**Kick-off: table-top demonstrator of a soft, shape-changing surface**

We are a start-up working on moving sunscreens for buildings. Architects don't believe in a skin that moves without motors until they see one, so the first units must be on their tables this spring. We need a small soft robot: a surface of four electroactive polymer cells that changes shape by itself, with its driver. Plan for 10 a year.

**What it must do**
- Some point of the surface rises or falls by at least 40 mm. One full movement, out and back, takes 15 s at most and repeats until stopped.
- The surface, with all wiring between its cells, works under our clear cover: 800 x 500 mm inside, 250 mm high. The driver stands outside, behind it, and leads pass through a slot in its rear wall.
- It runs from a 5 V adapter (5.5 x 2.1 mm plug, centre positive) and draws no more than 4 W.
- The cover's door switch closes when the cover is shut. Its lead ends in a round two-pin plug for a 12 mm panel socket. An earth lead with a 4 mm plug is supplied.
- After a stop, an opened cover or a lost supply, bare metal is below 60 V within 1 s. Nothing restarts by itself.
- People hit stop buttons: ours takes 100 N straight down without tipping the driver.
- The set weighs under 600 g without adapter and cover, since we carry it by hand.
- We can replace a torn cell in our office within 30 minutes, without glue.

It is used in dry rooms, for short demonstrations.

**Money and making**

Materials and bought parts should stay under 400 euros a set. A small model-making workshop builds it, with two people at the bench. There is no budget for moulds, and its thinnest metal sheet is 0.3 mm.

## Design

**What four cells have room to do**

The cover sets the size and the 40 mm sets the kind of movement. A film stretched in a rigid frame only grows in its own plane, which nobody sees from across a table. If the frame is thin enough to bend, the film's tension curls it. A voltage across the film relaxes that tension and the frame opens again. The cell is then its own motor, spring and hinge, with no gearbox or bearing.

Two cells of 267 mm and two of 300 mm end to end would need 1.13 m, and the cover has 0.8 m. A closed ring fits, but each cell spreads as it opens and its neighbours hold it in. I choose a fan round a raised apex, open at the rear, so that the rear pair can swing. Even lying flat, a rear cell reaches 300 mm from the apex. The pair therefore spans at most 600 mm and leaves 100 mm a side for contacts and leads. The rear frames are 300 x 164 mm flat and the front ones 267 x 202 mm.

**Opening against the frame**

The film is 1 mm acrylic tape, stretched fivefold each way to 1/25 = 0.04 mm. I estimate its tension at 0.026 N/mm. At 4.3 kV the field is 4300 V / 40 µm = 108 V/µm. With a permittivity of 4.5 that gives 0.46 MPa x 0.04 mm = 0.018 N/mm, about seven tenths of the tension. The film would go slack a little above 5 kV, so 4.3 kV is the ceiling.

The lever is the film's depth under the ridge, up to 28.5 mm in a front cell. Summed along the ridge it comes to about 2,750 mm², so the voltage frees 0.018 x 2,750 = 50 N mm, or 0.05 N m. A rear cell is shallower: about 2,100 mm² and 0.04 N m.

On the other side stands the frame. I estimate 0.88 N mm per degree for a front frame and 0.54 for a rear one. Opening by 30° then takes 0.026 and 0.016 N m. The front cells also lift the surface and slide its feet, for about 0.02 N m more. That is 0.046 against 0.05 N m: only 8% in hand, on estimates, and the film also gets shallower as the cell opens. The full 30° isn't shown, so the balance has to be worked out over the whole stroke, from measured tension and stiffness.

These torques settle the sheet at 1.5 mm with a 4.5 mm border. A 2 mm sheet is (2/1.5)³ = 2.4 times as stiff, and with 0.03 N m left for bending a front cell would open only some 14°.

The frames are clear acrylic, laser cut and rolled warm. Each wing ends at a slope of 40°, of which 17° is rolled in. That gives the curl its direction, and the film bends in the rest.

The electrodes are carbon black, rubbed on through a stencil and sealed with brushed silicone. Except at their contacts, at least 3.5 mm of bare film separates them from the frame. The plywood holder, stencil and mask are cut along with each frame, so no mould is needed.

**Seams that come apart**

Glued seams would be lightest, but a torn cell has to come out without glue. Neighbouring noses are therefore held by a 2.5 mm cable tie, and the wing corners by a folded link with two nylon M3 screws. The links set the valleys: 29° at the front and 72° at the sides.

They are PET, 10 x 1.5 mm, laser cut and folded warm. A cell can push on its seam with about 50 N mm. At the weakest section, through the 3.4 mm hole, that is 50 / (6.6 x 1.5² / 6) = 20 MPa. PET carries that, even doubled at the hole's edge, since its yield point is about 55 MPa, and it yields where acrylic would crack if someone pulls a lead.

**Getting kilovolts on to a soft film**

Each electrode runs out in a 4 mm carbon tail, the upper one over one wing and the lower one over the other. A 12 mm strip of aluminium presses on each tail. Foil tape would be the obvious contact, but it is too limp to carry clips. So I take the shop's thinnest sheet, 0.3 mm, fold it round the frame's border and stick it on top. The frame then carries the clips and the film doesn't.

Crocodile clips let a cell be unwired in seconds. Their price is bare live metal, which the cover has to guard. Bare metal of opposite poles keeps 20 mm apart. Six jumpers of 10 kV silicone wire, 2.4 mm thick, put all cells in parallel, and two feed leads run to the driver.

A channel for each cell would allow waves across the surface. With a 1.5 W converter each, that is 6 W against the 4 W allowed, and it buys the dearest part four times. The power alone settles it: one converter, one channel.

**The driver**

A timer switches the converter on and off for 5 s each. The four cells hold about 66 nF. With 0.3 mA from the converter and 0.1 mA lost in the 40 megohm bleeder, they charge in 66 nF x 4.3 kV / 0.2 mA = 1.4 s. In the pause the bleeder has a time constant of 2.6 s and leaves about 0.65 kV, which is 2% of the force.

The bleeder alone needs 11 s to reach 60 V, far over the second allowed. A dump relay therefore closes whenever the supply latch drops. The latch runs through the cover's switch and the stop button, and only the start button sets it again.

The box is printed in PETG, since ten a year pay for no mould. It is 190 x 84 x 50 mm with 1.6 mm walls to save mass, and 3 mm at the end with the sockets. High voltage sits at one end and 5 V at the other. The board's four screws are all in the 5 V half, and the other half lies on two bare posts. At 5 mm per kilovolt along the board I need 21.5 mm, and the two feed leads enter 23 mm apart. Each lies in an S-shaped groove under an acrylic clamp, so a tug doesn't reach its terminal.

A light box tips easily. The stop button stands on the line between two middle posts, whose centres sit 3 mm outside the walls, with a foot under each, 90 mm apart. The lid is 3 mm clear acrylic, so that the charge lamp shows. Under 100 N a strip as wide as the box carries 100 x 82 / 4 = 2,050 N mm, or about 20 MPa beside the button's hole. Right at its edge that can double to 40 MPa, against some 70 MPa that acrylic bears briefly.

**Building and mending**

The tape is stretched on the holder and takes its carbon. The frame, with its black lead's contact already on, is pressed on to it, and silicone follows. The cell is then cut free and gets its red lead's contact. Cells are joined front pair first, then one rear cell to each side. In the box come inserts, sockets, board, leads and clamp, and then the lid. The lid's wires are long enough for it to lie beside the open box.

To change a cell, short its contacts, unclip the leads, cut its ties and undo its link screws.

**Against the memo**

- **Movement of 40 mm:** to be tested. I expect the apex to sink from 95 to 50 mm and the rear tips to rise from 31 to 92 mm. Friction may take 3° from the front cells at each end of the stroke. The apex would then move only 45 x 24 / 30 = 36 mm, and the 40 mm would hang on the rear tips, with some 49 mm.
- **15 s:** to be tested. The timer's cycle is 10 s, but the film has to keep up with it.
- **Room under the cover:** met. With jumpers the surface takes about 620 x 360 mm at rest and 650 x 370 mm when charged, of 800 x 500 mm. Its frames reach about 95 mm, which leaves 150 mm above them for clips and leads. The driver is drawn over 90 mm behind the cover, on its two feed leads.
- **5 V, 4 W:** to be tested. My budget of 5 V x 0.8 A uses all of it. The currents of converter, relays and timer have to be added up, and cut until the adapter's tolerance fits in too.
- **Adapter, cover switch and earth:** met, one socket each: 5.5 x 2.1 mm with plus on the centre pin, two-pin with a 12 mm neck, and 4 mm.
- **Below 60 V in 1 s:** missed, since a clip can slip off. With every clip in place I estimate 0.15 s, which is to be tested. A cell whose clip has slipped off keeps its charge and must be shorted before it is touched. The driver's lamp doesn't show that charge, so before release the leads need a fastening that can't slip off, such as lugs screwed to the foils. Room for the screws, the 20 mm between opposite poles and the jumpers' new routes have to be worked out. The model still has the crocodile clips.
- **No restart by itself:** met by the latch.
- **100 N on the stop:** met. The button's head reaches 15 mm from the middle and the feet stand 45 mm out, and the lid sees at most 40 of its 70 MPa.
- **600 g:** met. An allowance of 290 g would be too low for the driver. With a bare board the pieces weigh some 380 g. I allow 100 g more for the leads and the board's components, which makes about 480 g. Four spare cells add 4 x 12 = 48 g, so the whole set comes to some 530 g.
- **Cell change in 30 minutes:** to be tested. No joint between cells is glued.
- **400 euros:** not costed. The single channel, flat-cut sheet and printed box serve it. The spare cells have to fit into it too, so a priced parts list is due before release.

The frames are the weak spot. At rest I estimate 12 MPa in the borders and 22 MPa beside the solid tips. Acrylic doesn't bear that for good, so they will creep and the cells will slowly change shape. This stays open: the borders need another shape or sheet that bears its stress for good, with the opening worked out anew. The film's life is unknown, so I send four spare cells with each unit, one for each place. Their frames creep in the drawer too, so how long they keep is to be tested.

design.py (build123d, millimetres) builds the pieces and their assembly, and ends with product, the parts list, where each made piece names the folder of its shop programs. Its other words: bodies: what moves as one, the first standing still; joins: how the copies of a body hold; joints: a tree, each at 0 in the pose drawn; holds_by: the pair that keeps a setting, or hand, or load; loose: taken away before the rest moves; flexible: thin and springy; cables: drawn only; order: each copy with the way it comes from, and how far; show: about six seconds of the product at work; flexes: a piece that bends as the hinge; limbs: a latch, tab or flap that bends as part of its piece; yearly: how many are made in a year; spec: the ratings, loads, sizes and flows of such a product; turn: leaves its place by turning; drives: what moves each axis. Part 1 of 2:

FILE: design.py
import functools
import math
from typing import NamedTuple

from build123d import *


class Kite(NamedTuple):
    """A flat frame with four hollow edges. Its x runs from the nose (at the apex) to the tip, its y out along the wings."""

    nose: float  # from the crossing of the diagonals to the centres of the corners
    tip: float
    wing: float
    inner_bow: float  # radius of the edges that run to the nose
    outer_bow: float  # radius of the edges that run to the tip
    rounds: tuple  # radii of the window's corners at nose and tip; beyond them the frame is solid
    carbon_end: float  # the film is bare from here on
    contact: float  # where the foils cross the outer edges
    arch: float  # radius of the film across the cell
    sag: tuple  # (x, depth) of the film below the frame's ridge
    upper: int = -1  # the wing with the upper electrode's tail, left (1) or right (-1): always that of the black, earthed lead


FRONT = Kite(nose=103, tip=153, wing=96, inner_bow=330, outer_bow=270, rounds=(14, 12), carbon_end=104, contact=101, arch=170,
             sag=((-92, -1), (-75, 2.5), (-55, 9.5), (-28, 21.5), (0, 28.5), (30, 22), (60, 11), (90, 3), (122, -1)))
REAR = Kite(nose=118, tip=171, wing=77, inner_bow=195, outer_bow=370, rounds=(7, 12), carbon_end=118, contact=108, arch=170,
            sag=((-100, -1), (-80, 0.5), (-55, 5), (-28, 15), (0, 23), (33, 17.5), (66, 7.5), (99, 1.5), (130, -1)))
MIRRORED = REAR._replace(upper=1)  # the rear right cell has its black lead on the left wing

# Frames
SHEET = 1.5
NOSE_R, TIP_R, WING_R = 6, 4.5, 5
BORDER = 4.5  # with the bare film beside it, the clear rim is 8 wide
WINDOW_WING_R = 10
NOSE_HOLE, WING_HOLE = 7, 3.4  # for the ties and the links' screws
FOLD = 40  # each wing ends at this slope
ROLLED = 17  # so much of it is rolled in warm and gives the curl its direction; the film bends the borders by the rest
RIDGE_R = 45  # the borders bow and twist; they are drawn within 5 of that shape as one arch that runs out straight
MID_R = RIDGE_R + SHEET / 2
RIDGE = MID_R * math.radians(FOLD)  # half the width of the arch, in the flat
DEPTH = 70  # a cell lies within so much under its ridge

# Membrane, under the frame: a film with a sealed carbon electrode on each face. Thicknesses are measured upright.
TAPE_T, STRETCH = 1, 5  # the tape is stretched so many times each way
FILM = TAPE_T / STRETCH ** 2
CARBON = 0.06  # rubbed-on carbon black with the clear silicone that is brushed over it, drawn as one layer
BARE = 3.5  # bare film between carbon and frame
CARBON_R = 4  # corners of the carbon at the tip
COAT_LAP = 1  # the silicone's mask is open this far past the carbon, and covers the tail
# Each electrode is one unbroken layer. It is drawn in a left and a right part, one to go with each wing as the film stretches;
# those of the lower face meet so far off the ridge that the two faces always overlap
OFF_RIDGE = 17
TAIL_W, TAIL_IN, TAIL_OUT = 4, 14, 1  # each carbon tail runs out over a wing of its own; its foil sticks to the bare film on both sides
DRAPE, DRAPE_SLOPE = 0.5, 15  # the film lies flat so far round the black lead's foil, then rises to the frame

# Foil contacts and their red tabs. Each foil is folded round the border and stuck to its top, so that the frame carries the clips.
FOIL, FOIL_W = 0.3, 12
FOIL_CORNER = 2
FOIL_LAP, FOIL_HOOK = 4.5, 3.3  # under the border and on top of it
FOIL_PLAY, FOIL_HEM = 0.3, 1.25  # between foil and the border's edge; height of the fold back on top
FOIL_UNDER, FOIL_FREE = FILM + CARBON, 3  # the bare lap lies so far under the border, and is bent so many degrees further, to press on the tail
FOIL_PAD, FOIL_R = 24, 1  # past the last bend, and that bend's radius
FOILS = {"Foil": (4, 35), "Raised foil": (4, 80), "Tucked foil": (8, -120)}  # leg from the frame's edge to the bend, and the bend's angle
LAP_Z, HOOK_Z = -FOIL_UNDER - FOIL / 2, SHEET + FOIL / 2  # middle of the foil, from the frame's underside
LEG_Z = HOOK_Z + FOIL_HEM
TAB_L, TAB_W = 30, 15
TAB_T, TAB_R = 0.1, 1

# Seams: neighbouring cells are tied at the nose, and a folded link, screwed under both wing corners, holds the angle between them
TIE_BUNDLE, TIE_W, TIE_T = 7.4, 2.5, 1  # cable tie 2.5 x 100
TIE_HEAD = (5, 4.7, 3.6)
LINK_W, LINK_T, LINK_R, LINK_CORNER = 10, 1.5, 1.5, 4
LINK_SCREW_L, LINK_NUT = 6, (5.5, 2.4)  # nylon M3 x 6 and its nut
SEAM_GAP = 0.8  # between a corner and the seam's line
LINK_ARM = WING_R + SEAM_GAP
LINK_DROP = SHEET / 2 + FILM  # from the middle of the frame's sheet to the link, which clamps the film
SEAM_SLOPE = 41  # the front link's fold falls by this angle, which sets both front tips on the table
FRONT_VALLEY, SIDE_VALLEY = 29, 72  # angles between neighbouring wings

# Crocodile clips: jaws toward +x, hinge at the origin
CLIP_JAW, CLIP_TAIL, CLIP_W, CLIP_T = 15, 13, 4.5, 0.4
CLIP_TIP_H, CLIP_HINGE_H, CLIP_TAIL_H = 1, 3.2, 4.6  # height of each half
CLIP_PIN, CLIP_TEETH, CLIP_PITCH = 1.2, 7, 1.1
CLIP_BITE = 0.02  # the spring presses each jaw so far into the foil
BOOT = ((7, 3.5, 4), (0, 4.2, 5.2), (-13, 4.7, 6.3), (-18, 4, 5), (-24, 2.6, 2.8), (-33, 2, 2))  # x, half width, half height
BOOT_SKIN = 0.7
LEAD = 2.4  # 10 kV silicone wire
HOOK_UP = 1.4  # the 5 V wire in the driver

# Driver: x runs from the high-voltage end to the 5 V end
DRIVER_AT, DRIVER_TURN = (206, 444), 35
BOX_L, BOX_W, BOX_H, BOX_R = 190, 84, 50, 5
WALL, SOCKET_WALL, FLOOR, BED_CHAMFER = 1.6, 3, 1.6, 0.4
POST, POST_OUT, POST_BLEND, LID = 10, 3, 2, 3  # the two middle posts stand so far outside the walls, to widen the stance
STOP_X, START_X = 30, 68  # they flank the stop, off centre, so that the lid fits one way round only
FOOT_D, FOOT_H = 10, 3  # one under each post
INSERT_D, INSERT_L, INSERT_HOLE_L = 4, 5.7, 8  # heat-set insert M3
SCREW_D, SCREW_L, SCREW_HEAD_D, SCREW_HEAD_H, SCREW_KEY, SCREW_HOLE = 3, 8, 5.7, 1.65, 2, 3.8  # ISO 7380 M3 x 8
WASHER_D, WASHER_BORE, WASHER_T = 7, 3.2, 0.5  # ISO 7089 M3, under each screw that bears on acrylic
BOARD_L, BOARD_W, BOARD_T, BOARD_R = 140, 78, 1.6, 3
BOARD_X, BOARD_Z, BOARD_INSET, BOARD_HOLE, BOARD_POST = 2, 9, 4.5, 3.7, 8
BOARD_SCREW_X, BOARD_REST = 10, (-40, 14)  # screws hold the board's 5 V half, and its high-voltage half lies on two bare posts
TERMINALS, TERMINAL_Z = {"red": (-53, 0), "black": (-11, 23)}, 15  # the feed leads' screw terminals on the board
HEADERS, HEADER_PITCH = {"supply": (64, -10, 5), "loop": (64, 12, 3)}, 2.5  # JST XH: place and poles, which differ so that the plugs can't be swapped
OUTLET_Z, GROOVE_R = 20, 7.5  # each feed lead lies in an S of two quarter turns under the clamp
CLAMP_X, CLAMP_L, CLAMP_W, CLAMP_R, CLAMP_PINCH = -80, 56, 21, 5, 0.6
GROMMET_HOLE, GROMMET_BORE, GROMMET_D, GROMMET_LIP = 5, 3, 8, 1.5
SOCKET_Z, SOCKET_Y = 30, (18, -4, -24)  # guard, supply and earth, in the 5 V end wall
PRINT_PLAY, CUT_PLAY, UNIT_PLAY = 0.4, 0.3, 0.2  # in printed holes, in laser-cut ones, and inside bought units

# Bought units of the driver
PLUG, PLUG_GRIP, PLUG_Z, PLUG_OFF = (4.1, 3.2, 7.5), (4.6, 4.8, 0.8), 0.8, -0.5  # JST XHP: body and rim of one pole, and its seat in the header
STOP_D, STOP_COLLAR, STOP_COLLAR_H, STOP_NUT_H, STOP_NECK = 16, 20, 5, 4, 9.5  # 16 mm emergency stop
STOP_HEAD, STOP_HEAD_H, STOP_RISE, STOP_STEM, STOP_TRAVEL = 30, 14, 27, 13, 4
STOP_DEEP, STOP_BLOCK, STOP_TAG, STOP_TAGS = 28, 17.6, (2.8, 0.5, 6), 13
START_D, START_L, START_HEAD, START_NUT = 12, 12, (14, 1.5), (14, 3)  # 12 mm push button
START_BUTTON, START_RISE, START_TRAVEL, START_WELL = 9, 3.5, 1.5, 4
START_BLOCK, START_DEEP, START_TAG, START_TAGS = 10, 18, (0.5, 2.2, 5), 5
GUARD_D, GUARD_FRONT, GUARD_BACK, GUARD_FLANGE, GUARD_NUT = 12, 9.5, 6.5, (15, 2), (14, 2)  # GX12 socket, two pins
GUARD_MOUTH, GUARD_DEEP, GUARD_KEY, GUARD_PIN, GUARD_PINS, GUARD_CUP = 9.6, 8.5, (2.2, 1.2), (1, 17.5), 5.4, 3.5
EARTH_D, EARTH_L, EARTH_HEAD, EARTH_NUT, EARTH_BORE, EARTH_TAG = 8, 14, (11, 2.5), (10, 2.5), 4, (4.8, 0.8, 8)  # 4 mm socket
INLET_D, INLET_FLATS, INLET_L, INLET_FLANGE, INLET_NUT = 12, 11, 14, (13.8, 2), (14, 4.3)  # DC socket 5.5 x 2.1
INLET_MOUTH, INLET_PIN, INLET_DEEP, INLET_TAG, INLET_TAGS = 6.3, 2, 10, (2.2, 0.4, 4.5), 4

UP = (Align.CENTER, Align.CENTER, Align.MIN)
DOWN = (Align.CENTER, Align.CENTER, Align.MAX)
UPPER, LOWER, LEFT, RIGHT = 1, -1, 1, -1  # a film's faces, and a cell's wings
ON_CORNER, UNDER_LINK = Pos(0, 0, SHEET / 2), Pos(0, 0, -LINK_DROP - LINK_T - LINK_NUT[1])
CORNER_POSTS = GridLocations(BOX_L - 2 * BOX_R, BOX_W - 2 * BOX_R, 2, 2).locations
POSTS = CORNER_POSTS + [Pos(STOP_X, side * (BOX_W / 2 + POST_OUT)) for side in (1, -1)]
BOARD_HOLES = [Pos(x, y) for x in (BOARD_SCREW_X, BOARD_L / 2 - BOARD_INSET) for y in (BOARD_INSET - BOARD_W / 2, BOARD_W / 2 - BOARD_INSET)]
LEAD_PITCH = TERMINALS["black"][1] - TERMINALS["red"][1]
CLAMP_HOLES = GridLocations(0, LEAD_PITCH, 1, 3).locations
ON_LID, ON_BOARD = Pos(0, 0, BOX_H), Pos(BOARD_X, 0, BOARD_Z)
ON_CLAMP = Pos(CLAMP_X, TERMINALS["red"][1] + LEAD_PITCH / 2 - GROOVE_R, OUTLET_Z + LEAD / 2 - CLAMP_PINCH)
BOARD_SEATS = [ON_BOARD * p for p in BOARD_HOLES]
ACRYLIC_SEATS = [ON_CLAMP * p for p in CLAMP_HOLES] + [ON_LID * p for p in POSTS]
SEATS = ACRYLIC_SEATS + BOARD_SEATS
OUTLETS = [Pos(-BOX_L / 2, y - 2 * GROOVE_R, OUTLET_Z) * Rot(0, -90, 0) for _, y in TERMINALS.values()]
GUARD, INLET, EARTH = (Pos(BOX_L / 2, y, SOCKET_Z) * Rot(0, 90, 0) * Rot(0, 0, 90) for y in SOCKET_Y)


def curled(x, y, height=SHEET / 2):
    """Where the point (x, y) of a flat frame lies in the cell, at a height above the frame's underside."""
    turn = min(abs(y) / MID_R, math.radians(FOLD))
    run, r = abs(y) - turn * MID_R, RIDGE_R + height
    return Vector(x, math.copysign(r * math.sin(turn) + run * math.cos(turn), y), r * math.cos(turn) - run * math.sin(turn) - RIDGE_R)


def on_frame(x, y, height=0):
    """The plane that touches the curled frame at the flat point (x, y), with the coordinates of the flat frame."""
    slope = Plane.XY.rotated((-math.copysign(min(math.degrees(abs(y) / MID_R), FOLD), y), 0, 0))
    return Plane(curled(x, y, height) - slope.x_dir * x - slope.y_dir * y, slope.x_dir, slope.z_dir)


def wing(side):
    """The underside of the left (1) or right (-1) wing's straight part."""
    return on_frame(0, side * RIDGE)


def meet(a, a_r, b, b_r, side):
    """Where the circles about a and b cross, left (1) or right (-1) of the line from a to b."""
    chord = b - a
    angle = math.acos((a_r ** 2 + chord.length ** 2 - b_r ** 2) / (2 * a_r * chord.length))
    return a + chord.normalized().rotate(Axis.Z, side * math.degrees(angle)) * a_r


def bow_centres(kite):
    """Centres of the left wing's inner and outer edge, which touch the round corners at both ends."""
    ends = ((-kite.nose, NOSE_R, kite.inner_bow, 1), (kite.tip, TIP_R, kite.outer_bow, -1))
    return [meet(Vector(x, 0), bow + r, Vector(0, kite.wing), bow + WING_R, side) for x, r, bow, side in ends]


def contact_root(kite, side):
    """Where a foil crosses the frame's edge, in the flat; x points square out of the edge."""
    centre = bow_centres(kite)[1]
    angle = math.acos((centre.X - kite.contact) / kite.outer_bow)
    return Location((kite.contact, side * (centre.Y - kite.outer_bow * math.sin(angle))), side * math.degrees(angle))


def contact_seat(kite, side):
    """A foil's place on the curled frame: the edge of the border's underside."""
    root = contact_root(kite, side)
    middle = (root * Pos(-FOIL_LAP / 2, 0)).position
    return on_frame(middle.X, middle.Y).location * root


def kite_shape(kite, inset, nose_r, wing_r, tip_r):
    """What lies so far inside the four hollow edges, with round corners."""
    (inner, outer), inner_r, outer_r = bow_centres(kite), kite.inner_bow + inset, kite.outer_bow + inset
    nose = Vector(inner.X + math.sqrt((inner_r + nose_r) ** 2 - inner.Y ** 2), 0)
    tip = Vector(outer.X - math.sqrt((outer_r + tip_r) ** 2 - outer.Y ** 2), 0)
    corner = meet(inner, inner_r + wing_r, outer, outer_r + wing_r, -1)
    a, b, c, d = (p + (centre - p).normalized() * r for p, r, centre in ((nose, nose_r, inner), (corner, wing_r, inner), (corner, wing_r, outer), (tip, tip_r, outer)))
    with BuildSketch() as shape:
        with BuildLine():
            left = [RadiusArc(a, b, -inner_r), RadiusArc(b, c, wing_r), RadiusArc(c, d, -outer_r)]
            mirror(left, Plane.XZ)
            RadiusArc(d, (d.X, -d.Y), tip_r)
            RadiusArc((a.X, -a.Y), a, nose_r)
        make_face()
    return shape.sketch


def window(kite, inset=0):
    """The frame's opening, or a shape so far inside it."""
    nose_r, tip_r = kite.rounds
    return kite_shape(kite, BORDER + inset, nose_r - inset, WINDOW_WING_R - inset, tip_r - inset)


def film_outline(kite):
    """The film is cut off along the frame's outline, and pierced at its holes."""
    with BuildSketch() as shape:
        add(kite_shape(kite, 0, NOSE_R, WING_R, TIP_R))
        with Locations((-kite.nose, 0)):
            Circle(NOSE_HOLE / 2, mode=Mode.SUBTRACT)
        with GridLocations(0, 2 * kite.wing, 1, 2):
            Circle(WING_HOLE / 2, mode=Mode.SUBTRACT)
    return shape.sketch


def flat_frame(kite):
    with BuildSketch() as flat:
        add(film_outline(kite))
        add(window(kite), mode=Mode.SUBTRACT)
    return flat.sketch


def electrode_outline(kite, face):
    """The carbon on the upper (1) or lower (-1) face, with its tail."""
    with BuildSketch() as shape:
        add(window(kite, BARE))
        with Locations((kite.carbon_end, 0)):
            Rectangle(kite.tip, 2 * kite.wing, align=(Align.MIN, Align.CENTER), mode=Mode.SUBTRACT)
        fillet(shape.vertices().group_by(Axis.X)[-1], CARBON_R)
        with Locations(contact_root(kite, face * kite.upper) * Pos(-(TAIL_IN + TAIL_OUT) / 2, 0)):
            SlotOverall(TAIL_IN - TAIL_OUT, TAIL_W)
    return shape.sketch


def coat_outline(kite):
    """Where silicone is brushed over the carbon."""
    return window(kite, BARE - COAT_LAP)


def upright(flat):
    """An upright prism through the outline that a flat shape takes on the curled frame's underside."""
    def seen(wire):
        runs = [[curled(p.X, p.Y, 0) for p in edge.positions([k / 24 for k in range(25)])] for edge in wire.edges()]
        runs = [[Vector(p.X, p.Y, 10 - DEPTH) for p in run] for run in runs]
        return Wire([Edge.make_spline(run[:-1], periodic=True) if run[0] == run[-1] else Edge.make_spline(run) for run in runs])

    face = flat.face()
    return Solid.extrude(Face(seen(face.outer_wire()), [seen(w) for w in face.inner_wires()]), (0, 0, DEPTH))


def tent(kite, height=0):
    """The room under a curled frame."""
    edge, eave = curled(0, RIDGE, height), curled(0, kite.wing + 4 * WING_R, height)
    with BuildPart() as room:
        with BuildSketch(Plane.YZ):
            with BuildLine():
                ThreePointArc((-edge.Y, edge.Z), (0, height), (edge.Y, edge.Z))
                Polyline((edge.Y, edge.Z), (eave.Y, eave.Z), (eave.Y, -2 * DEPTH), (-eave.Y, -2 * DEPTH), (-eave.Y, eave.Z), (-edge.Y, edge.Z))
            make_face()
        extrude(amount=kite.tip + 2 * TIP_R, both=True)
    return room.part


@functools.cache
def under_film(kite):
    """The room under the film's upper face, which sticks to the frame, dips under the black lead's foil and spans the window as a saddle."""
    half = curled(0, kite.wing).Y
    drop = kite.arch - math.sqrt(kite.arch ** 2 - half ** 2)
    with BuildPart() as room:
        add(tent(kite))
        for x, depth in kite.sag:
            with BuildSketch(Plane.YZ.offset(x)):
                with BuildLine():
                    arc = ThreePointArc((-half, -depth - drop), (0, -depth), (half, -depth - drop))
                    Polyline(arc @ 1, (half, 10), (-half, 10), arc @ 0)
                make_face()
        loft(mode=Mode.SUBTRACT)
        seat = contact_seat(kite, kite.upper)
        with BuildSketch(seat * Pos(0, 0, LAP_Z - FOIL / 2 - CARBON * Plane(seat).z_dir.Z)):
            Rectangle(2 * (FOIL_LAP + DRAPE), FOIL_W + 2 * DRAPE)
        extrude(amount=SHEET, taper=DRAPE_SLOPE - 90, mode=Mode.SUBTRACT)
    return room.part


def below(kite, height):
    """The room under a layer's face that lies so far above the film's upper face."""
    return Pos(0, 0, height) * under_film(kite)


def frame(kite):
    underside = (tent(kite) & upright(flat_frame(kite))).faces().filter_by(lambda face: face.normal_at().Z > 0.5)
    with BuildPart() as part:
        thicken(underside, SHEET)
    return part.part


def layer(kite, outline, bottom, top):
    with BuildPart() as skin:
        add(below(kite, top))
        add(upright(outline), mode=Mode.INTERSECT)
        add(below(kite, bottom), mode=Mode.SUBTRACT)
    return skin.part


def film(kite):
    return layer(kite, film_outline(kite), -FILM, 0)


def electrode_faces(face):
    """Heights of the upper (1) or lower (-1) electrode's two faces."""
    return (0, CARBON) if face > 0 else (-FILM - CARBON, -FILM)


def make_electrode(kite, face, side):
    """The part of the upper (1) or lower (-1) electrode that goes with the left (1) or right (-1) wing."""
    with BuildPart() as part:
        add(layer(kite, electrode_outline(kite, face), *electrode_faces(face)))
        split(bisect_by=Plane((0, 0 if face > 0 else kite.upper * OFF_RIDGE, 0), z_dir=(0, side, 0)))
    return part.part


def make_front_frame():
    return frame(FRONT)


def make_front_film():
    return film(FRONT)


def make_rear_frame():
    return frame(REAR)


def make_rear_film():
    return film(REAR)


def make_mirrored_film():
    return film(MIRRORED)


def foil_path(leg, bend):
    """The middle of a foil, from under the border, round its edge, in over its top and out again, and the inner radius of each bend."""
    edge, end = FOIL_PLAY + FOIL / 2, Vector(leg, LEG_Z) + Vector(FOIL_PAD, 0).rotate(Axis.Z, bend)
    return [(-FOIL_LAP, LAP_Z), (edge, LAP_Z), (edge, HOOK_Z), (-FOIL_HOOK, HOOK_Z), (-FOIL_HOOK, LEG_Z), (leg, LEG_Z), (end.X, end.Y)], [FOIL] * 4 + [FOIL_R]


def foil(leg, bend):
    """A strip of aluminium, without sharp corners: x = 0 is the frame's edge, z = 0 its underside."""
    points, radii = foil_path(leg, bend)
    with BuildPart() as strip:
        with BuildSketch(Plane.XZ):
            with BuildLine():
                FilletPolyline(points, radius=[r + FOIL / 2 for r in radii])
            trace(line_width=FOIL)
        extrude(amount=FOIL_W / 2, both=True)
        across = strip.edges().filter_by(lambda edge: edge.length < 1.1 * FOIL)
        fillet([edge for x, z in (points[0], points[-1]) for edge in across.sort_by(lambda e: math.hypot(e.center().X - x, e.center().Z - z))[:2]], FOIL_CORNER)
    return strip.part


def make_foil():
    return foil(*FOILS["Foil"])


def make_raised_foil():
    return foil(*FOILS["Raised foil"])


def make_tucked_foil():
    return foil(*FOILS["Tucked foil"])


def flat_tab():
    with BuildSketch() as flat:
        RectangleRounded(TAB_L, TAB_W, TAB_R, align=(Align.MIN, Align.CENTER))
    return flat.sketch


def make_tab():
    with BuildPart() as tab:
        extrude(flat_tab(), TAB_T)
    return tab.part


def corner(valley, side):
    """The screw's place in the wing corner on one side of a seam, in the middle of the frame's sheet."""
    return Rot(side * valley / 2, 0, 0) * Pos(0, side * LINK_ARM, 0)


def link(valley):
    """A strip under two wing corners, folded to their valley: x is the seam's line."""
    depth = LINK_DROP + LINK_T / 2
    end = Vector(LINK_ARM + WING_R, -depth).rotate(Axis.Z, valley / 2)
    with BuildPart() as strip:
        with BuildSketch(Plane.YZ):
            with BuildLine():
                FilletPolyline((-end.X, end.Y), (0, -depth / math.cos(math.radians(valley / 2))), end, radius=LINK_R + LINK_T / 2)
            trace(line_width=LINK_T)
        extrude(amount=LINK_W / 2, both=True)
        fillet(strip.edges().filter_by(lambda edge: abs(edge.center().Y) > LINK_ARM and edge.length < 2 * LINK_T), LINK_CORNER)
        with Locations([corner(valley, side) for side in (1, -1)]):
            Cylinder(WING_HOLE / 2, LINK_DROP + LINK_T, align=DOWN, mode=Mode.SUBTRACT)
    return strip.part


def make_front_link():
    return link(FRONT_VALLEY)


def make_side_link():
    return link(SIDE_VALLEY)


def make_tie():
    """Drawn tight round y, with its head straight up."""
    r, (head_l, head_w, head_h) = TIE_BUNDLE / 2, TIE_HEAD
    corner = Plane.XZ.rotated((0, 135, 0))
    with BuildPart() as tie:
        with BuildSketch(corner):
            for size, mode in ((r + TIE_T, Mode.ADD), (r, Mode.SUBTRACT)):
                Circle(size, mode=mode)
                Rectangle(size, size, align=Align.MAX, mode=mode)
        extrude(amount=TIE_W / 2, both=True)
        with BuildSketch(corner):
            with Locations((-r - TIE_T / 2, -r - head_h / 2)):
                RectangleRounded(head_l, head_h, TIE_T / 2)
        extrude(amount=head_w / 2, both=True)
    return tie.part


def clip_half(up, width):
    """A folded channel with teeth, above (1) or below (-1) the foil."""
    side = [(CLIP_JAW, FOIL / 2 - CLIP_BITE), (CLIP_JAW, CLIP_TIP_H), (0, CLIP_HINGE_H), (-CLIP_TAIL, CLIP_TAIL_H), (-CLIP_TAIL, CLIP_TAIL_H - LEAD), (-LEAD, FOIL / 2 - CLIP_BITE)]
    with BuildPart() as half:
        for wall, mode in ((0, Mode.ADD), (CLIP_T, Mode.SUBTRACT)):
            with BuildSketch(Plane.XZ):
                with BuildLine():
                    Polyline([(x - wall, up * (z - wall)) for x, z in side], close=True)
                make_face()
                Circle(CLIP_HINGE_H / 2 + wall)
            extrude(amount=width / 2 - wall, both=True, mode=mode)
        with Locations([Location((CLIP_JAW - (n + 1) * CLIP_PITCH, 0, 0), (0, 45, 0)) for n in range(CLIP_TEETH)]):
            Box(CLIP_PITCH / 2, 2 * width, CLIP_PITCH / 2, mode=Mode.SUBTRACT)
    return half.part


def make_clip():
    with BuildPart() as clip:
        add(clip_half(-1, CLIP_W))
        add(clip_half(1, CLIP_W - 2.5 * CLIP_T))
        Cylinder(CLIP_PIN / 2, CLIP_W, rotation=(90, 0, 0))
        Cylinder(CLIP_PIN, CLIP_W / 2 - CLIP_T, rotation=(90, 0, 0))  # the spring's coil
    return clip.part


def make_boot():
    with BuildPart() as boot:
        for skin, mode in ((0, Mode.ADD), (BOOT_SKIN, Mode.SUBTRACT)):
            for x, across, high in BOOT:
                with BuildSketch(Plane.YZ.offset(x)):
                    Ellipse(high - skin, across - skin, rotation=90)
            loft(mode=mode)
    return boot.part


def groove():
    """A lead's way under the clamp, about its middle."""
    with BuildSketch() as way:
        with BuildLine():
            for side in (1, -1):
                turn = JernArc((0, 0), (0, side), GROOVE_R, -90)
                Line(turn @ 1, (side * CLAMP_W / 2, side * GROOVE_R))
        trace(line_width=LEAD + PRINT_PLAY)
    return way.sketch


def box_outline():
    with BuildSketch() as shape:
        RectangleRounded(BOX_L, BOX_W, BOX_R)
        with Locations((STOP_X, 0)):
            SlotCenterToCenter(BOX_W + 2 * POST_OUT, POST, rotation=90)
        fillet(shape.vertices().filter_by(lambda v: abs(v.X - STOP_X) < POST and math.isclose(abs(v.Y), BOX_W / 2)), POST_BLEND)
    return shape.sketch


def make_box():
    with BuildPart() as box:
        extrude(box_outline(), BOX_H)
        chamfer(box.edges().group_by(Axis.Z)[0], BED_CHAMFER)
        with BuildSketch(Plane.XY.offset(FLOOR)):
            with Locations(((WALL - SOCKET_WALL) / 2, 0)):
                Rectangle(BOX_L - WALL - SOCKET_WALL, BOX_W - 2 * WALL)
            with Locations(CORNER_POSTS):
                Circle(POST / 2, mode=Mode.SUBTRACT)
        extrude(amount=BOX_H, mode=Mode.SUBTRACT)
        with Locations(BOARD_SEATS + [ON_BOARD * Pos(BOARD_REST[0], side * BOARD_REST[1]) for side in (1, -1)]):
            Cylinder(BOARD_POST / 2, BOARD_Z - FLOOR, align=DOWN)
        with BuildSketch(Plane(ON_CLAMP)):
            RectangleRounded(CLAMP_W, CLAMP_L, CLAMP_R)
        extrude(amount=FLOOR - ON_CLAMP.position.Z)
        with BuildSketch(Plane(ON_CLAMP)), GridLocations(0, LEAD_PITCH, 1, 2):
            add(groove())
        extrude(amount=CLAMP_PINCH - LEAD, mode=Mode.SUBTRACT)
        with Locations(OUTLETS):
            Cylinder((GROMMET_HOLE + UNIT_PLAY) / 2, WALL, align=DOWN, mode=Mode.SUBTRACT)
        with BuildSketch(Plane(INLET)):
            Circle((INLET_D + PRINT_PLAY) / 2)
            Rectangle(2 * INLET_D, INLET_FLATS + PRINT_PLAY, mode=Mode.INTERSECT)
        extrude(amount=-SOCKET_WALL, mode=Mode.SUBTRACT)
        for place, d in ((GUARD, GUARD_D), (EARTH, EARTH_D)):
            with Locations(place):
                Cylinder((d + PRINT_PLAY) / 2, SOCKET_WALL, align=DOWN, mode=Mode.SUBTRACT)
        with Locations(SEATS):
            Cylinder(INSERT_D / 2, INSERT_HOLE_L, align=DOWN, mode=Mode.SUBTRACT)
    return box.part


def flat_lid():
    with BuildSketch() as flat:
        add(box_outline())
        with Locations(POSTS):
            Circle(SCREW_HOLE / 2, mode=Mode.SUBTRACT)
        for x, d in ((STOP_X, STOP_D), (START_X, START_D)):
            with Locations((x, 0)):
                Circle((d + CUT_PLAY) / 2, mode=Mode.SUBTRACT)
    return flat.sketch


def make_lid():
    with BuildPart() as lid:
        extrude(flat_lid(), LID)
    return lid.part


def flat_lead_clamp():
    with BuildSketch() as flat:
        RectangleRounded(CLAMP_W, CLAMP_L, CLAMP_R)
        with Locations(CLAMP_HOLES):
            Circle(SCREW_HOLE / 2, mode=Mode.SUBTRACT)
    return flat.sketch


def make_lead_clamp():
    with BuildPart() as bar:
        extrude(flat_lead_clamp(), LID)
    return bar.part


def make_board():
    with BuildPart() as board:
        with BuildSketch():
            RectangleRounded(BOARD_L, BOARD_W, BOARD_R)
            with Locations(BOARD_HOLES):
                Circle(BOARD_HOLE / 2, mode=Mode.SUBTRACT)
        extrude(amount=BOARD_T)
    return board.part


def button_screw(length):
    with BuildPart() as screw:
        Cylinder(SCREW_HEAD_D / 2, SCREW_HEAD_H, align=UP)
        fillet(screw.edges().group_by(Axis.Z)[-1], SCREW_HEAD_H - 0.25)
        with BuildSketch(Plane.XY.offset(SCREW_HEAD_H)):
            RegularPolygon(SCREW_KEY / 2, 6, major_radius=False)
        extrude(amount=-SCREW_KEY / 2, mode=Mode.SUBTRACT)
        Cylinder(SCREW_D / 2, length, align=DOWN)
    return screw.part


def hex_nut(thread, flats, height):
    with BuildPart() as nut:
        with BuildSketch():
            RegularPolygon(flats / 2, 6, major_radius=False)
            Circle(thread / 2, mode=Mode.SUBTRACT)
        extrude(amount=height)
    return nut.part


def make_link_screw():
    return button_screw(LINK_SCREW_L)


def make_link_nut():
    return hex_nut(SCREW_D, *LINK_NUT)


def make_screw():
    return button_screw(SCREW_L)


def make_washer():
    with BuildPart() as washer:
        Cylinder(WASHER_D / 2, WASHER_T, align=UP)
        Hole(WASHER_BORE / 2)
    return washer.part


def make_insert():
    with BuildPart() as insert:
        Cylinder(INSERT_D / 2, INSERT_L, align=DOWN)
        Hole(SCREW_D / 2)
    return insert.part


def make_foot():
    with BuildPart() as foot:
        Cone(FOOT_D / 2 - FOOT_H / 4, FOOT_D / 2, FOOT_H, align=DOWN)
    return foot.part


def make_grommet():
    with BuildPart() as grommet:
        with Locations((0, 0, GROMMET_LIP / 2), (0, 0, -WALL - GROMMET_LIP / 2)):
            Cylinder(GROMMET_D / 2, GROMMET_LIP)
        fillet(grommet.edges().filter_by(GeomType.CIRCLE), GROMMET_LIP / 3)
        Cylinder(GROMMET_HOLE / 2, WALL, align=DOWN)
        Hole(GROMMET_BORE / 2)
    return grommet.part


def plug(header):
    poles = HEADERS[header][2]
    row = Vector(0, (poles - 1) * HEADER_PITCH)
    with BuildPart() as housing:
        with Locations((PLUG_OFF, 0, 0)):
            Box(*(row + PLUG), align=UP)
        with Locations((PLUG_OFF, 0, PLUG[2])):
            Box(*(row + PLUG_GRIP), align=DOWN)
        with Locations((0, 0, PLUG[2])), GridLocations(0, HEADER_PITCH, 1, poles):
            Hole((HOOK_UP + UNIT_PLAY) / 2)
    return housing.part


def make_supply_plug():
    return plug("supply")


def make_loop_plug():
    return plug("loop")


def make_stop_body():
    with BuildPart() as body:
        Cylinder(STOP_COLLAR / 2, STOP_COLLAR_H, align=UP)
        fillet(body.edges().group_by(Axis.Z)[-1], 1)
        Cylinder(STOP_D / 2, STOP_NECK, align=DOWN)
        with Locations((0, 0, STOP_COLLAR_H)):
            Hole((STOP_STEM + UNIT_PLAY) / 2, 2 * STOP_TRAVEL)
    return body.part


def make_stop_head():
    with BuildPart() as head:
        with Locations((0, 0, STOP_RISE)):
            Cylinder(STOP_HEAD / 2, STOP_HEAD_H, align=DOWN)
            fillet(head.edges().group_by(Axis.Z)[-1], STOP_HEAD_H / 2)
            fillet(head.edges().group_by(Axis.Z)[0], 1.5)
            Cylinder(STOP_STEM / 2, STOP_RISE - STOP_COLLAR_H + STOP_TRAVEL, align=DOWN)
    return head.part


def make_stop_nut():
    with BuildPart() as nut:
        Cylinder(STOP_COLLAR / 2, STOP_NUT_H, align=DOWN)
        with PolarLocations(STOP_COLLAR / 2, 12):
            Cylinder(1, STOP_NUT_H, align=DOWN, mode=Mode.SUBTRACT)
        Hole(STOP_D / 2)
    return nut.part


def make_stop_contacts():
    with BuildPart() as contacts:
        with BuildSketch(Plane.XY.offset(-STOP_NECK)):
            RectangleRounded(STOP_BLOCK, STOP_BLOCK, 2)
        extrude(amount=STOP_NECK - STOP_DEEP)
        with Locations((0, 0, -STOP_DEEP)), GridLocations(0, STOP_TAGS, 1, 2):
            Box(*STOP_TAG, align=DOWN)
    return contacts.part


def make_start_body():
    head, height = START_HEAD
    with BuildPart() as body:
        Cylinder(head / 2, height, align=UP)
        chamfer(body.edges().group_by(Axis.Z)[-1], height / 2)
        Cylinder(START_D / 2, START_L, align=DOWN)
        Cylinder(START_BLOCK / 2, START_DEEP, align=DOWN)
        with Locations((0, 0, height)):
            Hole((START_BUTTON + UNIT_PLAY) / 2, START_WELL)
        with Locations((0, 0, -START_DEEP)), GridLocations(START_TAGS, 0, 2, 1):
            Box(*START_TAG, align=DOWN)
    return body.part


def make_start_button():
    floor = START_HEAD[1] - START_WELL + START_TRAVEL
    with BuildPart() as button:
        with Locations((0, 0, floor)):
            Cylinder(START_BUTTON / 2, START_RISE - floor, align=UP)
        fillet(button.edges().group_by(Axis.Z)[-1], 0.25)
    return button.part


def make_start_nut():
    return hex_nut(START_D, *START_NUT)


def make_guard_socket():
    pin, length = GUARD_PIN
    with BuildPart() as socket:
        Cylinder(GUARD_D / 2, GUARD_FRONT, align=UP)
        chamfer(socket.edges().group_by(Axis.Z)[-1], 0.4)
        Cylinder(GUARD_FLANGE[0] / 2, GUARD_FLANGE[1], align=DOWN)
        Cylinder(GUARD_D / 2, GUARD_BACK, align=DOWN)
        with BuildSketch(Plane.XY.offset(GUARD_FRONT)):
            Circle(GUARD_MOUTH / 2)
            with Locations((0, GUARD_MOUTH / 2)):
                Rectangle(*GUARD_KEY)
        extrude(amount=-GUARD_DEEP, mode=Mode.SUBTRACT)
        with Locations((0, 0, -GUARD_BACK - GUARD_CUP)), GridLocations(GUARD_PINS, 0, 2, 1):
            Cylinder(pin / 2, length, align=UP)
    return socket.part


def make_guard_nut():
    return hex_nut(GUARD_D, *GUARD_NUT)


def make_earth_socket():
    head, height = EARTH_HEAD
    with BuildPart() as socket:
        Cylinder(head / 2, height, align=UP)
        chamfer(socket.edges().group_by(Axis.Z)[-1], 0.5)
        Cylinder(EARTH_D / 2, EARTH_L, align=DOWN)
        with Locations((0, 0, height)):
            Hole(EARTH_BORE / 2, EARTH_L)
        with Locations((0, 0, -EARTH_L)):
            Box(*EARTH_TAG, align=DOWN)
    return socket.part


def make_earth_nut():
    return hex_nut(EARTH_D, *EARTH_NUT)


def make_inlet():
    with BuildPart() as inlet:
        Cylinder(INLET_D / 2, INLET_L, align=DOWN)
        Box(INLET_D, INLET_FLATS, INLET_L, align=DOWN, mode=Mode.INTERSECT)
        Cylinder(INLET_FLANGE[0] / 2, INLET_FLANGE[1], align=UP)
        with BuildSketch(Plane.XY.offset(INLET_FLANGE[1])):
            Circle(INLET_MOUTH / 2)
            Circle(INLET_PIN / 2, mode=Mode.SUBTRACT)
        extrude(amount=-INLET_DEEP, mode=Mode.SUBTRACT)
        with Locations((0, 0, -INLET_L), (0, -INLET_TAGS, -INLET_L)):
            Box(*INLET_TAG, align=DOWN)
    return inlet.part


def make_inlet_nut():
    return hex_nut(INLET_D, *INLET_NUT)


def nose_end(kite, side):
    """The middle of the tie, beside a cell's nose."""
    end = Vector(-kite.nose, 0) + Vector(-kite.wing, side * kite.nose).normalized() * (NOSE_R + SEAM_GAP)
    return curled(end.X, end.Y)


def seam(kite, side, valley):
    """A cell's seam: its origin beside the wing corner, z square to the wing, and x along the link's fold, which aims so that the noses meet."""
    plane, hole = wing(side).offset(SHEET / 2), Vector(0, side * kite.wing)
    nose = plane.to_local_coords(nose_end(kite, side))
    chord = Vector(nose.X, nose.Y) - hole
    turn = math.degrees(math.acos((LINK_ARM - nose.Z * math.tan(math.radians(valley / 2))) / chord.length))
    out = chord.normalized().rotate(Axis.Z, -side * turn)
    return plane.location * Plane(hole + out * LINK_ARM, out.rotate(Axis.Z, -side * 90), (0, 0, 1)).location


def joined(place, kite, hand, valley):
    """The cell that lies right (1) or left (-1) of a seam, as the front is seen."""
    return place * Rot(hand * valley / 2, 0, 0) * seam(kite, -hand, valley).inverse()


def side_seam(front_seam, hand):
    """The seam between the front and the rear cell on the right (1) or left (-1), with z halfway between their wings."""
    return joined(front_seam, FRONT, hand, FRONT_VALLEY) * seam(FRONT, hand, SIDE_VALLEY) * Rot(hand * SIDE_VALLEY / 2, 0, 0)


FALL = Rot(0, 0, -90) * Rot(0, SEAM_SLOPE, 0)
APEX = (joined(FALL, FRONT, 1, FRONT_VALLEY) * Pos(nose_end(FRONT, -1))).position
SIDE_FEET = [make_side_link()] + [corner(SIDE_VALLEY, side) * UNDER_LINK * make_link_nut() for side in (1, -1)]
FRONT_SEAM = Pos(0, -APEX.Y, -min((side_seam(FALL, 1) * foot).bounding_box().min.Z for foot in SIDE_FEET)) * FALL  # the side links stand on the table
HANDS = {"right": 1, "left": -1}
SIDE_SEAMS = {name: side_seam(FRONT_SEAM, hand) for name, hand in HANDS.items()}
CELLS = {f"front {name}": (FRONT, hand, joined(FRONT_SEAM, FRONT, hand, FRONT_VALLEY)) for name, hand in HANDS.items()}
CELLS |= {f"rear {name}": (MIRRORED if hand > 0 else REAR, hand, joined(SIDE_SEAMS[name], REAR, hand, SIDE_VALLEY)) for name, hand in HANDS.items()}


class Contact(NamedTuple):
    """A foil on the left (1) or right (-1) wing of a cell. Tab and clips lie at (x, y, heading) on the foil's free end."""

    cell: str
    side: int
    colour: str
    foil: str
    tab: tuple
    clips: tuple


# Bare metal of opposite poles keeps 20 apart, so the two clips at the front right tip lie beside it and don't cross under it
CONTACTS = [
    Contact("front left", 1, "red", "Foil", (32, 8, 180), ((20.5, -3.5, -10), (11.5, -2.5, -80))),
    Contact("front left", -1, "black", "Foil", (16, 8, -40), ((6, 3, 60), (11, -2.5, -97))),
    Contact("front right", 1, "red", "Foil", (22, 2, -85), ((10, 3, 50), (9.5, -2, -90))),
    Contact("front right", -1, "black", "Foil", (18, -6, 70), ((2.5, -3.5, -45), (8.5, 2, 90))),
    Contact("rear right", -1, "red", "Foil", (10, -4, 95), ((20.5, 3, 65),)),
    Contact("rear right", 1, "black", "Tucked foil", (9, 4, -90), ((21, -2.5, -66),)),
    Contact("rear left", 1, "red", "Raised foil", (24, 4, -65), ((4, 3, 55), (13, -2.5, -70))),
    Contact("rear left", -1, "black", "Tucked foil", (9, -6, 90), ((21, 2.5, 66), (20.5, -1, -90))),
]


def foil_place(contact):
    """A black lead's foil lies on the upper electrode's tail, between film and frame; a red lead's lies under the lower one's."""
    kite, _, place = CELLS[contact.cell]
    return place * contact_seat(kite, contact.side)


def leg_place(contact):
    return foil_place(contact) * Pos(0, 0, LEG_Z)


def pad_place(contact):
    leg, bend = FOILS[contact.foil]
    return leg_place(contact) * Pos(leg, 0, 0) * Rot(0, -bend, 0)


def tab_place(contact):
    x, y, heading = contact.tab
    return (leg_place if contact.foil == "Tucked foil" else pad_place)(contact) * Pos(x, y, FOIL / 2) * Rot(0, 0, heading)


CLIPS = [(contact, pad_place(contact) * Pos(x, y, 0) * Rot(0, 0, heading + 180) * Pos(-CLIP_JAW, 0, 0)) for contact in CONTACTS for x, y, heading in contact.clips]


class Seam(NamedTuple):
    """The second cell lies on the first one's left (1) or right (-1)."""

    place: Location
    valley: float
    first: str
    second: str
    side: int


SEAMS = {"front": Seam(FRONT_SEAM, FRONT_VALLEY, "front right", "front left", -1)}
SEAMS |= {name: Seam(SIDE_SEAMS[name], SIDE_VALLEY, f"front {name}", f"rear {name}", hand) for name, hand in HANDS.items()}
BOLTS = [s.place * corner(s.valley, side) for s in SEAMS.values() for side in (-s.side, s.side)]


def tie_place(s):
    """Round both noses, square to the line from there to the link."""
    kite, _, place = CELLS[s.first]
    middle = (place * Pos(nose_end(kite, s.side))).position
    along, across = (s.place.position - middle).normalized(), Plane(s.place).y_dir
    return Plane(middle, across, along.cross(across)).location


DRIVER = Pos(*DRIVER_AT, FOOT_H) * Rot(0, 0, DRIVER_TURN)
STOP, START = (DRIVER * Pos(x, 0, BOX_H + LID) for x in (STOP_X, START_X))
PLUGS = {name: ON_BOARD * Pos(x, y, BOARD_T + PLUG_Z) for name, (x, y, _) in HEADERS.items()}

# Jumper leads: from clip to clip (numbered along CONTACTS), loosely over the table. Feed leads: from a clip to the driver.
JUMPERS = {
    (11, 2): [(-194, -10, 42), (-202, -51, 35), (-227, -82, 27), (-235, -129, 14), (-232, -162, 3), (-215, -188, 1.5), (-187, -198, 5)],
    (13, 3): [(-279, 76, 2), (-299, 45, 1.5), (-285, -18, 1.5), (-290, -53, 1.5), (-267, -94, 1.5), (-250, -130, 1.5), (-226, -148, 4)],
    (1, 6): [(-96, -238, 18), (-72, -238, 12), (-30, -226, 3), (24, -213, 1.5), (72, -216, 1.5), (110, -221, 1.5), (140, -204, 1.5), (176, -192, 1.5), (190, -175, 4)],
    (4, 7): [(-138, -54, 17), (-128, -45, 5), (-104, -37, 1.5), (-47, -28, 1.5), (-4, -49, 1.5), (17, -107, 2), (30, -150, 11), (52, -173, 24)],
    (5, 9): [(187, -40, 25), (199, -21, 30), (223, -15, 35), (254, -27, 35), (280, -49, 28), (302, -53, 20), (319, 11, 10), (312, 48, 17)],
    (8, 10): [(183, -184, 8), (203, -170, 9), (215, -147, 15), (236, -112, 20), (265, -53, 18), (266, -15, 14), (276, 35, 10), (277, 70, 2)],
}
FEEDS = {
    12: [(-294, 92, 50), (-288, 135, 48), (-265, 202, 40), (-214, 254, 28), (-152, 272, 17), (-72, 268, 4), (22, 290, 2), (101, 341, 12)],
    14: [(-143, 116, 42), (-148, 142, 24), (-195, 156, 4), (-220, 188, 3), (-208, 243, 5), (-163, 283, 7), (-107, 286, 10), (-61, 246, 12), (-68, 213, 8),
         (-103, 203, 3), (-142, 233, 1.5), (-126, 287, 1.5), (-76, 330, 1.5), (14, 346, 2), (85, 365, 13)],
}


def both_fronts(piece):
    return [CELLS[f"front {name}"][2] * piece for name in HANDS]

if __name__ == "__main__":
    rear_frame, (rear_right, rear_left) = make_rear_frame(), (CELLS[f"rear {name}"][2] for name in HANDS)
    plain_foil, raised_foil, tucked_foil, tab, tie = make_foil(), make_raised_foil(), make_tucked_foil(), make_tab(), make_tie()
    side_link, link_screw, link_nut, clip, boot = make_side_link(), make_link_screw(), make_link_nut(), make_clip(), make_boot()
    screw, washer, brass_insert, foot, grommet = make_screw(), make_washer(), make_insert(), make_foot(), make_grommet()
    assembly = Compound(children=[
        *both_fronts(make_front_frame()),  # Front frame
        *both_fronts(make_front_film()),  # Front film
        *both_fronts(make_electrode(FRONT, UPPER, LEFT)),  # Front upper left electrode
        *both_fronts(make_electrode(FRONT, UPPER, RIGHT)),  # Front upper right electrode
        *both_fronts(make_electrode(FRONT, LOWER, LEFT)),  # Front lower left electrode
        *both_fronts(make_electrode(FRONT, LOWER, RIGHT)),  # Front lower right electrode
        *[place * rear_frame for place in (rear_right, rear_left)],  # Rear frame
        rear_left * make_rear_film(),  # Rear film-1
        rear_left * make_electrode(REAR, UPPER, LEFT),  # Rear upper left electrode-1
        rear_left * make_electrode(REAR, UPPER, RIGHT),  # Rear upper right electrode-1
        rear_left * make_electrode(REAR, LOWER, LEFT),  # Rear lower left electrode-1
        rear_left * make_electrode(REAR, LOWER, RIGHT),  # Rear lower right electrode-1
        rear_right * make_mirrored_film(),  # Mirrored film-1
        rear_right * make_electrode(MIRRORED, UPPER, LEFT),  # Mirrored upper left electrode-1
        rear_right * make_electrode(MIRRORED, UPPER, RIGHT),  # Mirrored upper right electrode-1
        rear_right * make_electrode(MIRRORED, LOWER, LEFT),  # Mirrored lower left electrode-1
        rear_right * make_electrode(MIRRORED, LOWER, RIGHT),  # Mirrored lower right electrode-1
        *[foil_place(c) * plain_foil for c in CONTACTS if c.foil == "Foil"],  # Foil
        *[foil_place(c) * raised_foil for c in CONTACTS if c.foil == "Raised foil"],  # Raised foil
        *[foil_place(c) * tucked_foil for c in CONTACTS if c.foil == "Tucked foil"],  # Tucked foil
        *[tab_place(c) * tab for c in CONTACTS],  # Tab
        *[tie_place(s) * tie for s in SEAMS.values()],  # Tie
        FRONT_SEAM * make_front_link(),  # Front link-1
        *[place * side_link for place in SIDE_SEAMS.values()],  # Side link
        *[place * ON_CORNER * link_screw for place in BOLTS],  # Link screw
        *[place * UNDER_LINK * link_nut for place in BOLTS],  # Link nut
        *[place * clip for _, place in CLIPS],  # Clip
        *[place * boot for c, place in CLIPS if c.colour == "red"],  # Red boot
        *[place * boot for c, place in CLIPS if c.colour == "black"],  # Black boot
        DRIVER * make_box(),  # Box-1
        DRIVER * ON_LID * make_lid(),  # Lid-1
        DRIVER * ON_BOARD * make_board(),  # Board-1
        DRIVER * ON_CLAMP * make_lead_clamp(),  # Lead clamp-1
        *[DRIVER * seat * brass_insert for seat in SEATS],  # Insert
        *[DRIVER * seat * Pos(0, 0, LID) * washer for seat in ACRYLIC_SEATS],  # Washer
        *[DRIVER * seat * Pos(0, 0, LID + WASHER_T if seat in ACRYLIC_SEATS else BOARD_T) * screw for seat in SEATS],  # Screw
        *[DRIVER * place * foot for place in POSTS],  # Foot
        *[DRIVER * place * grommet for place in OUTLETS],  # Grommet
        DRIVER * PLUGS["supply"] * make_supply_plug(),  # Supply plug-1
        DRIVER * PLUGS["loop"] * make_loop_plug(),  # Loop plug-1
        DRIVER * INLET * make_inlet(),  # Inlet-1
        DRIVER * INLET * Pos(0, 0, -SOCKET_WALL - INLET_NUT[1]) * make_inlet_nut(),  # Inlet nut-1
        DRIVER * GUARD * Pos(0, 0, -SOCKET_WALL) * make_guard_socket(),  # Guard socket-1
        DRIVER * GUARD * make_guard_nut(),  # Guard nut-1
        DRIVER * EARTH * make_earth_socket(),  # Earth socket-1
        DRIVER * EARTH * Pos(0, 0, -SOCKET_WALL - EARTH_NUT[1]) * make_earth_nut(),  # Earth nut-1
        STOP * make_stop_body(),  # Stop body-1
        STOP * make_stop_head(),  # Stop head-1
        STOP * Pos(0, 0, -LID) * make_stop_nut(),  # Stop nut-1
        STOP * make_stop_contacts(),  # Stop contacts-1
        START * make_start_body(),  # Start body-1
        START * make_start_button(),  # Start button-1
        START * Pos(0, 0, -LID - START_NUT[1]) * make_start_nut(),  # Start nut-1
    ])

CURL = [0, 30]  # the cells are drawn at 0 V; 4.3 kV take so much out of each one's fold
LEAN, LEAN_AT, LIFT = [0, 19], (0, -121, 0), [0, 20]  # as the cells flatten, the surface leans back about this point; a hand lifts it off
SEAM_GIVE = [0, 3]  # a link springs so far when a lead pulls
LEAD_LIFT = 50  # so much of a lead rises with a rear clip
CREST = (0, 0, SHEET)
FACES, SIDES = ("upper", "lower"), {LEFT: "left", RIGHT: "right"}


def at(place, point=(0, 0, 0)):
    return [round(v, 3) for v in (place * Pos(point)).position]


def way(place, direction=(0, 0, 1)):
    return [round(v, 4) for v in (place * Pos(direction)).position - place.position]


def layer_copy(cell, name):
    row, hand = cell.split()
    if row == "rear" and name != "frame":
        return f"{'Mirrored' if CELLS[cell][0] is MIRRORED else 'Rear'} {name}-1"
    return f"{row.capitalize()} {name}-{list(HANDS).index(hand) + 1}"


def foil_copy(contact):
    return f"{contact.foil}-{[c for c in CONTACTS if c.foil == contact.foil].index(contact) + 1}"


def tab_copy(contact):
    return f"Tab-{CONTACTS.index(contact) + 1}"


def clip_copies(n):
    colour = CLIPS[n - 1][0].colour
    return [f"Clip-{n}", f"{colour.capitalize()} boot-{sum(c.colour == colour for c, _ in CLIPS[:n])}"]


def contact_copies(contact):
    """A foil with its tab and the clips that hang on it."""
    return [foil_copy(contact), tab_copy(contact)] + [name for n, (c, _) in enumerate(CLIPS, 1) if c is contact for name in clip_copies(n)]


def contacts(cell):
    return [c for c in CONTACTS if c.cell == cell]


def is_outer(contact):
    return contact.side == CELLS[contact.cell][1]


def electrodes(cell, sides=(LEFT, RIGHT)):
    return [layer_copy(cell, f"{face} {SIDES[side]} electrode") for face in FACES for side in sides]


def bolts(seam_name):
    """The numbers of a seam's two screws."""
    n = 2 * list(SEAMS).index(seam_name)
    return n + 1, n + 2


def fittings(seam_name):
    """A seam's tie, link, screws and nuts, which stay with its first cell."""
    n = list(SEAMS).index(seam_name)
    return [f"Tie-{n + 1}", f"Side link-{n}" if n else "Front link-1"] + [f"Link {name}-{k}" for k in bolts(seam_name) for name in ("screw", "nut")]


def cell_copies(cell):
    names = [layer_copy(cell, "frame"), layer_copy(cell, "film")] + electrodes(cell, [-CELLS[cell][1]]) + [name for c in contacts(cell) for name in contact_copies(c)]
    return names + [name for seam_name, s in SEAMS.items() if s.first == cell for name in fittings(seam_name)]


def limb(cell):
    """The frame's outer wing with its contact and its seam."""
    kite, hand, place = CELLS[cell]
    near, far = sorted((0, hand * 2 * kite.wing))
    carried = contact_copies(next(filter(is_outer, contacts(cell)))) + (fittings(cell.split()[1]) if kite is FRONT else [])
    return {"name": f"{cell} curl", "of": layer_copy(cell, "frame"), "box": [[-2 * kite.tip, near, -DEPTH], [2 * kite.tip, far, 2 * SHEET]],
            "at": at(place, CREST), "axis": way(place, (hand, 0, 0)), "range": CURL, "with": carried}


def cell_joins(cell):
    """The film's own tack holds it to the frame and takes up the carbon; the foils' hooks and the tabs are backed with adhesive."""
    film_copy, frame_copy = layer_copy(cell, "film"), layer_copy(cell, "frame")
    joins = [[name, film_copy, "glue"] for name in [frame_copy] + electrodes(cell)]
    for c in contacts(cell):
        joins += [[foil_copy(c), frame_copy, "glue"], [tab_copy(c), foil_copy(c), "glue"]]
    return joins


def cell_steps(cell):
    """The tape is stretched on to a holder, and carbon is rubbed into both faces through a stencil. The frame, with the black lead's foil folded on,
    is pressed flat on it in a nest, and the silicone is brushed on through a mask. Cut free, the cell curls and takes the red lead's foil,
    which is sprung open and set on its tail. Only then is a tucked foil's pad folded down, by hand: on the holder it stays straight, clear of the film."""
    foils = {c.colour: put([foil_copy(c)], foil_place(c), (1, 0, 0), 2 * FOIL_LAP) for c in contacts(cell)}
    carbon = [{"put": [name], "in_place": "poured"} for name in electrodes(cell)]
    return [{"group": f"{cell} frame", "steps": [{"put": [layer_copy(cell, "frame")]}, foils["black"]]},
            {"group": cell, "steps": [{"put": [layer_copy(cell, "film")]}, *carbon, put([f"@{cell} frame"], CELLS[cell][2], travel=DEPTH), foils["red"],
                                      *[put([tab_copy(c)], tab_place(c), travel=5) for c in contacts(cell)]]}]


def seam_steps(name):
    """The second cell comes in from the side and is tied on; then the link goes under both corners and is screwed to each."""
    s, (tie_copy, link_copy, *_) = SEAMS[name], fittings(name)
    steps = [put([f"@{s.second}"], s.place, (0, s.side, 0), 100), {"put": [tie_copy], "in_place": "tied"}, put([link_copy], s.place, (0, 0, -1), 10)]
    for k in bolts(name):
        steps += [put([f"Link screw-{k}"], BOLTS[k - 1], travel=10), put([f"Link nut-{k}"], BOLTS[k - 1], (0, 0, -1), 10)]
    return steps


def loose(points, before, after):
    """Points of a wire that lies free between two held ones, each with its direction. A rising rear tip takes the nearest along."""
    def body(point):
        return next((name for name, end, _ in (before, after) if name.startswith("rear") and (point - Vector(end)).length < LEAD_LIFT), "table")

    path = [Vector(p) for p in (before[1], *points, after[1])]
    return [[body(p), list(p), [round(v, 3) for v in ((p - a).normalized() + (b - p).normalized()).normalized()]] for a, p, b in zip(path, path[1:], path[2:])]


def in_clip(n, out):
    """A lead's end: soldered into the clip's tail, and out (1) or in (-1) through the boot's neck."""
    contact, place = CLIPS[n - 1]
    body = f"{contact.cell} {'skin' if is_outer(contact) else 'cell'}"
    points = [(3 - CLIP_TAIL, 0, LEAD - CLIP_TAIL_H), (BOOT[-2][0], 0, 0), (BOOT[-1][0], 0, 0)]
    return [[body, at(place, p), way(place, (-out, 0, 0))] for p in points[::out]]


def lead(n, through):
    return {"d": LEAD, "finish": SLEEVES[CLIPS[n - 1][0].colour], "through": through}


def jumper(a, b):
    start, end = in_clip(a, 1), in_clip(b, -1)
    return lead(a, start + loose(JUMPERS[a, b], start[-1], end[0]) + end)


def in_driver(*points):
    return [["table", at(DRIVER, p), way(DRIVER, d)] for p, d in points]


def feed(n):
    """Through its grommet, along the clamp's groove, over the resistors and down into its terminal."""
    x, y = TERMINALS[CLIPS[n - 1][0].colour]
    start, ahead = in_clip(n, 1), (1, 0, 0)
    end = in_driver(((-BOX_L / 2 - 5, y - 2 * GROOVE_R, OUTLET_Z), ahead), ((CLAMP_X - GROOVE_R, y - 2 * GROOVE_R, OUTLET_Z), ahead),
                    ((CLAMP_X, y - GROOVE_R, OUTLET_Z), (0, 1, 0)), ((CLAMP_X + GROOVE_R, y, OUTLET_Z), ahead),
                    ((BOARD_X + x - 2.5 * GROOVE_R, y, OUTLET_Z), ahead), ((BOARD_X + x, y, TERMINAL_Z), ahead))
    return lead(n, start + loose(FEEDS[n], start[-1], end[0]) + end)


def header(name, pole):
    """A wire's way from a header's pin up through its plug."""
    pin = (PLUGS[name] * Pos(0, ((HEADERS[name][2] + 1) / 2 - pole) * HEADER_PITCH)).position
    return (pin, (0, 0, 1)), (pin + (0, 0, PLUG[2]), (0, 0, 1))


def service_loop(pole):
    """From the loop plug once round the room over the board, so that the lid can be lifted off and laid beside the box."""
    centre = Vector(*LOOP_AT, LOOP_Z + pole * WIRE_BEND)
    return *header("loop", pole), *[(centre + Vector(LOOP_R, 0).rotate(Axis.Z, a), tuple(Vector(0, -1).rotate(Axis.Z, a))) for a in (180, 90, 0)]


def socket_tag(place, x, y, depth):
    return (place * Pos(x, y, -depth)).position, (1, 0, 0)


def hook_up(colour, *points):
    return {"d": HOOK_UP, "finish": f"{colour} plastic", "through": in_driver(*points)}


def thread(male, d, pitch, start, end):
    return {"threads": [{"male": male, "d": d, "pitch": pitch, "from": [0, 0, start], "to": [0, 0, end]}]}


def settle(end):
    """All four cells discharged (0) or charged (1)."""
    return {f"{cell} {name}": CURL[end] for cell in CELLS for name in ("curl", "film")} | {"rest.turn": LEAN[end]}


def put(names, place, direction=(0, 0, 1), travel=BOX_H):
    return {"put": names, "from": way(place, direction), "travel": travel}


def copies(name, first, last):
    return [f"{name}-{n}" for n in range(first, last + 1)]


SLEEVES = {"red": "#8c1e2d plastic", "black": "black plastic"}
CLIP = "crocodile spring clip 28 mm with a long boot, 3 A"
STOP_UNIT = "emergency stop button for a 16 mm hole, latching, one NC contact with solder tags, 3 A"
START_UNIT = "start button for a 12 mm hole, momentary, one NO contact with solder tags, 2 A"
GUARD_UNIT = "round panel socket with an M12 neck, two pins with solder cups, 5 A"
EARTH_UNIT = "insulated panel socket for a 4 mm plug, with an M8 neck and a solder tag, 24 A"
INLET_UNIT = "DC power socket 5.5 x 2.1 with an M12 neck, two solder tags, 2 A"
NYLON = {"material": "pa66", "finish": "natural white nylon"}
# The membrane is built up by hand from bought stuffs, listed in the shape that they take in the cell
TAPE = {"bought": "clear acrylic elastomer tape, 1 mm, from the roll", "material": "rubber", "finish": "clear", "grams": 0.9, "flexible": True}
ELECTRODE = {"bought": "conductive carbon black powder, rubbed on and sealed with a brushed 0.1 mm coat of two-part silicone, Shore 00-30", "material": "carbon black",
             "finish": "#2e2b27 plastic", "grams": 1.03, "flexible": True}  # nearly all of that mass is the coat's
ROWS = ("Front", "Rear", "Mirrored")
TORQUE = {"front": 0.05, "rear": 0.04}
WIRE_BEND = 3 * HOOK_UP
LOOP_AT, LOOP_R, LOOP_Z = (63, 23), 16, 27  # the lid's three wires are about 110 long and more
STOP_TAG_Z, START_TAG_Z = BOX_H + LID - STOP_DEEP - STOP_TAG[2], BOX_H + LID - START_DEEP - START_TAG[2]
STOP_IN, STOP_OUT = ((STOP_X, side * STOP_TAGS / 2, STOP_TAG_Z) for side in (1, -1))
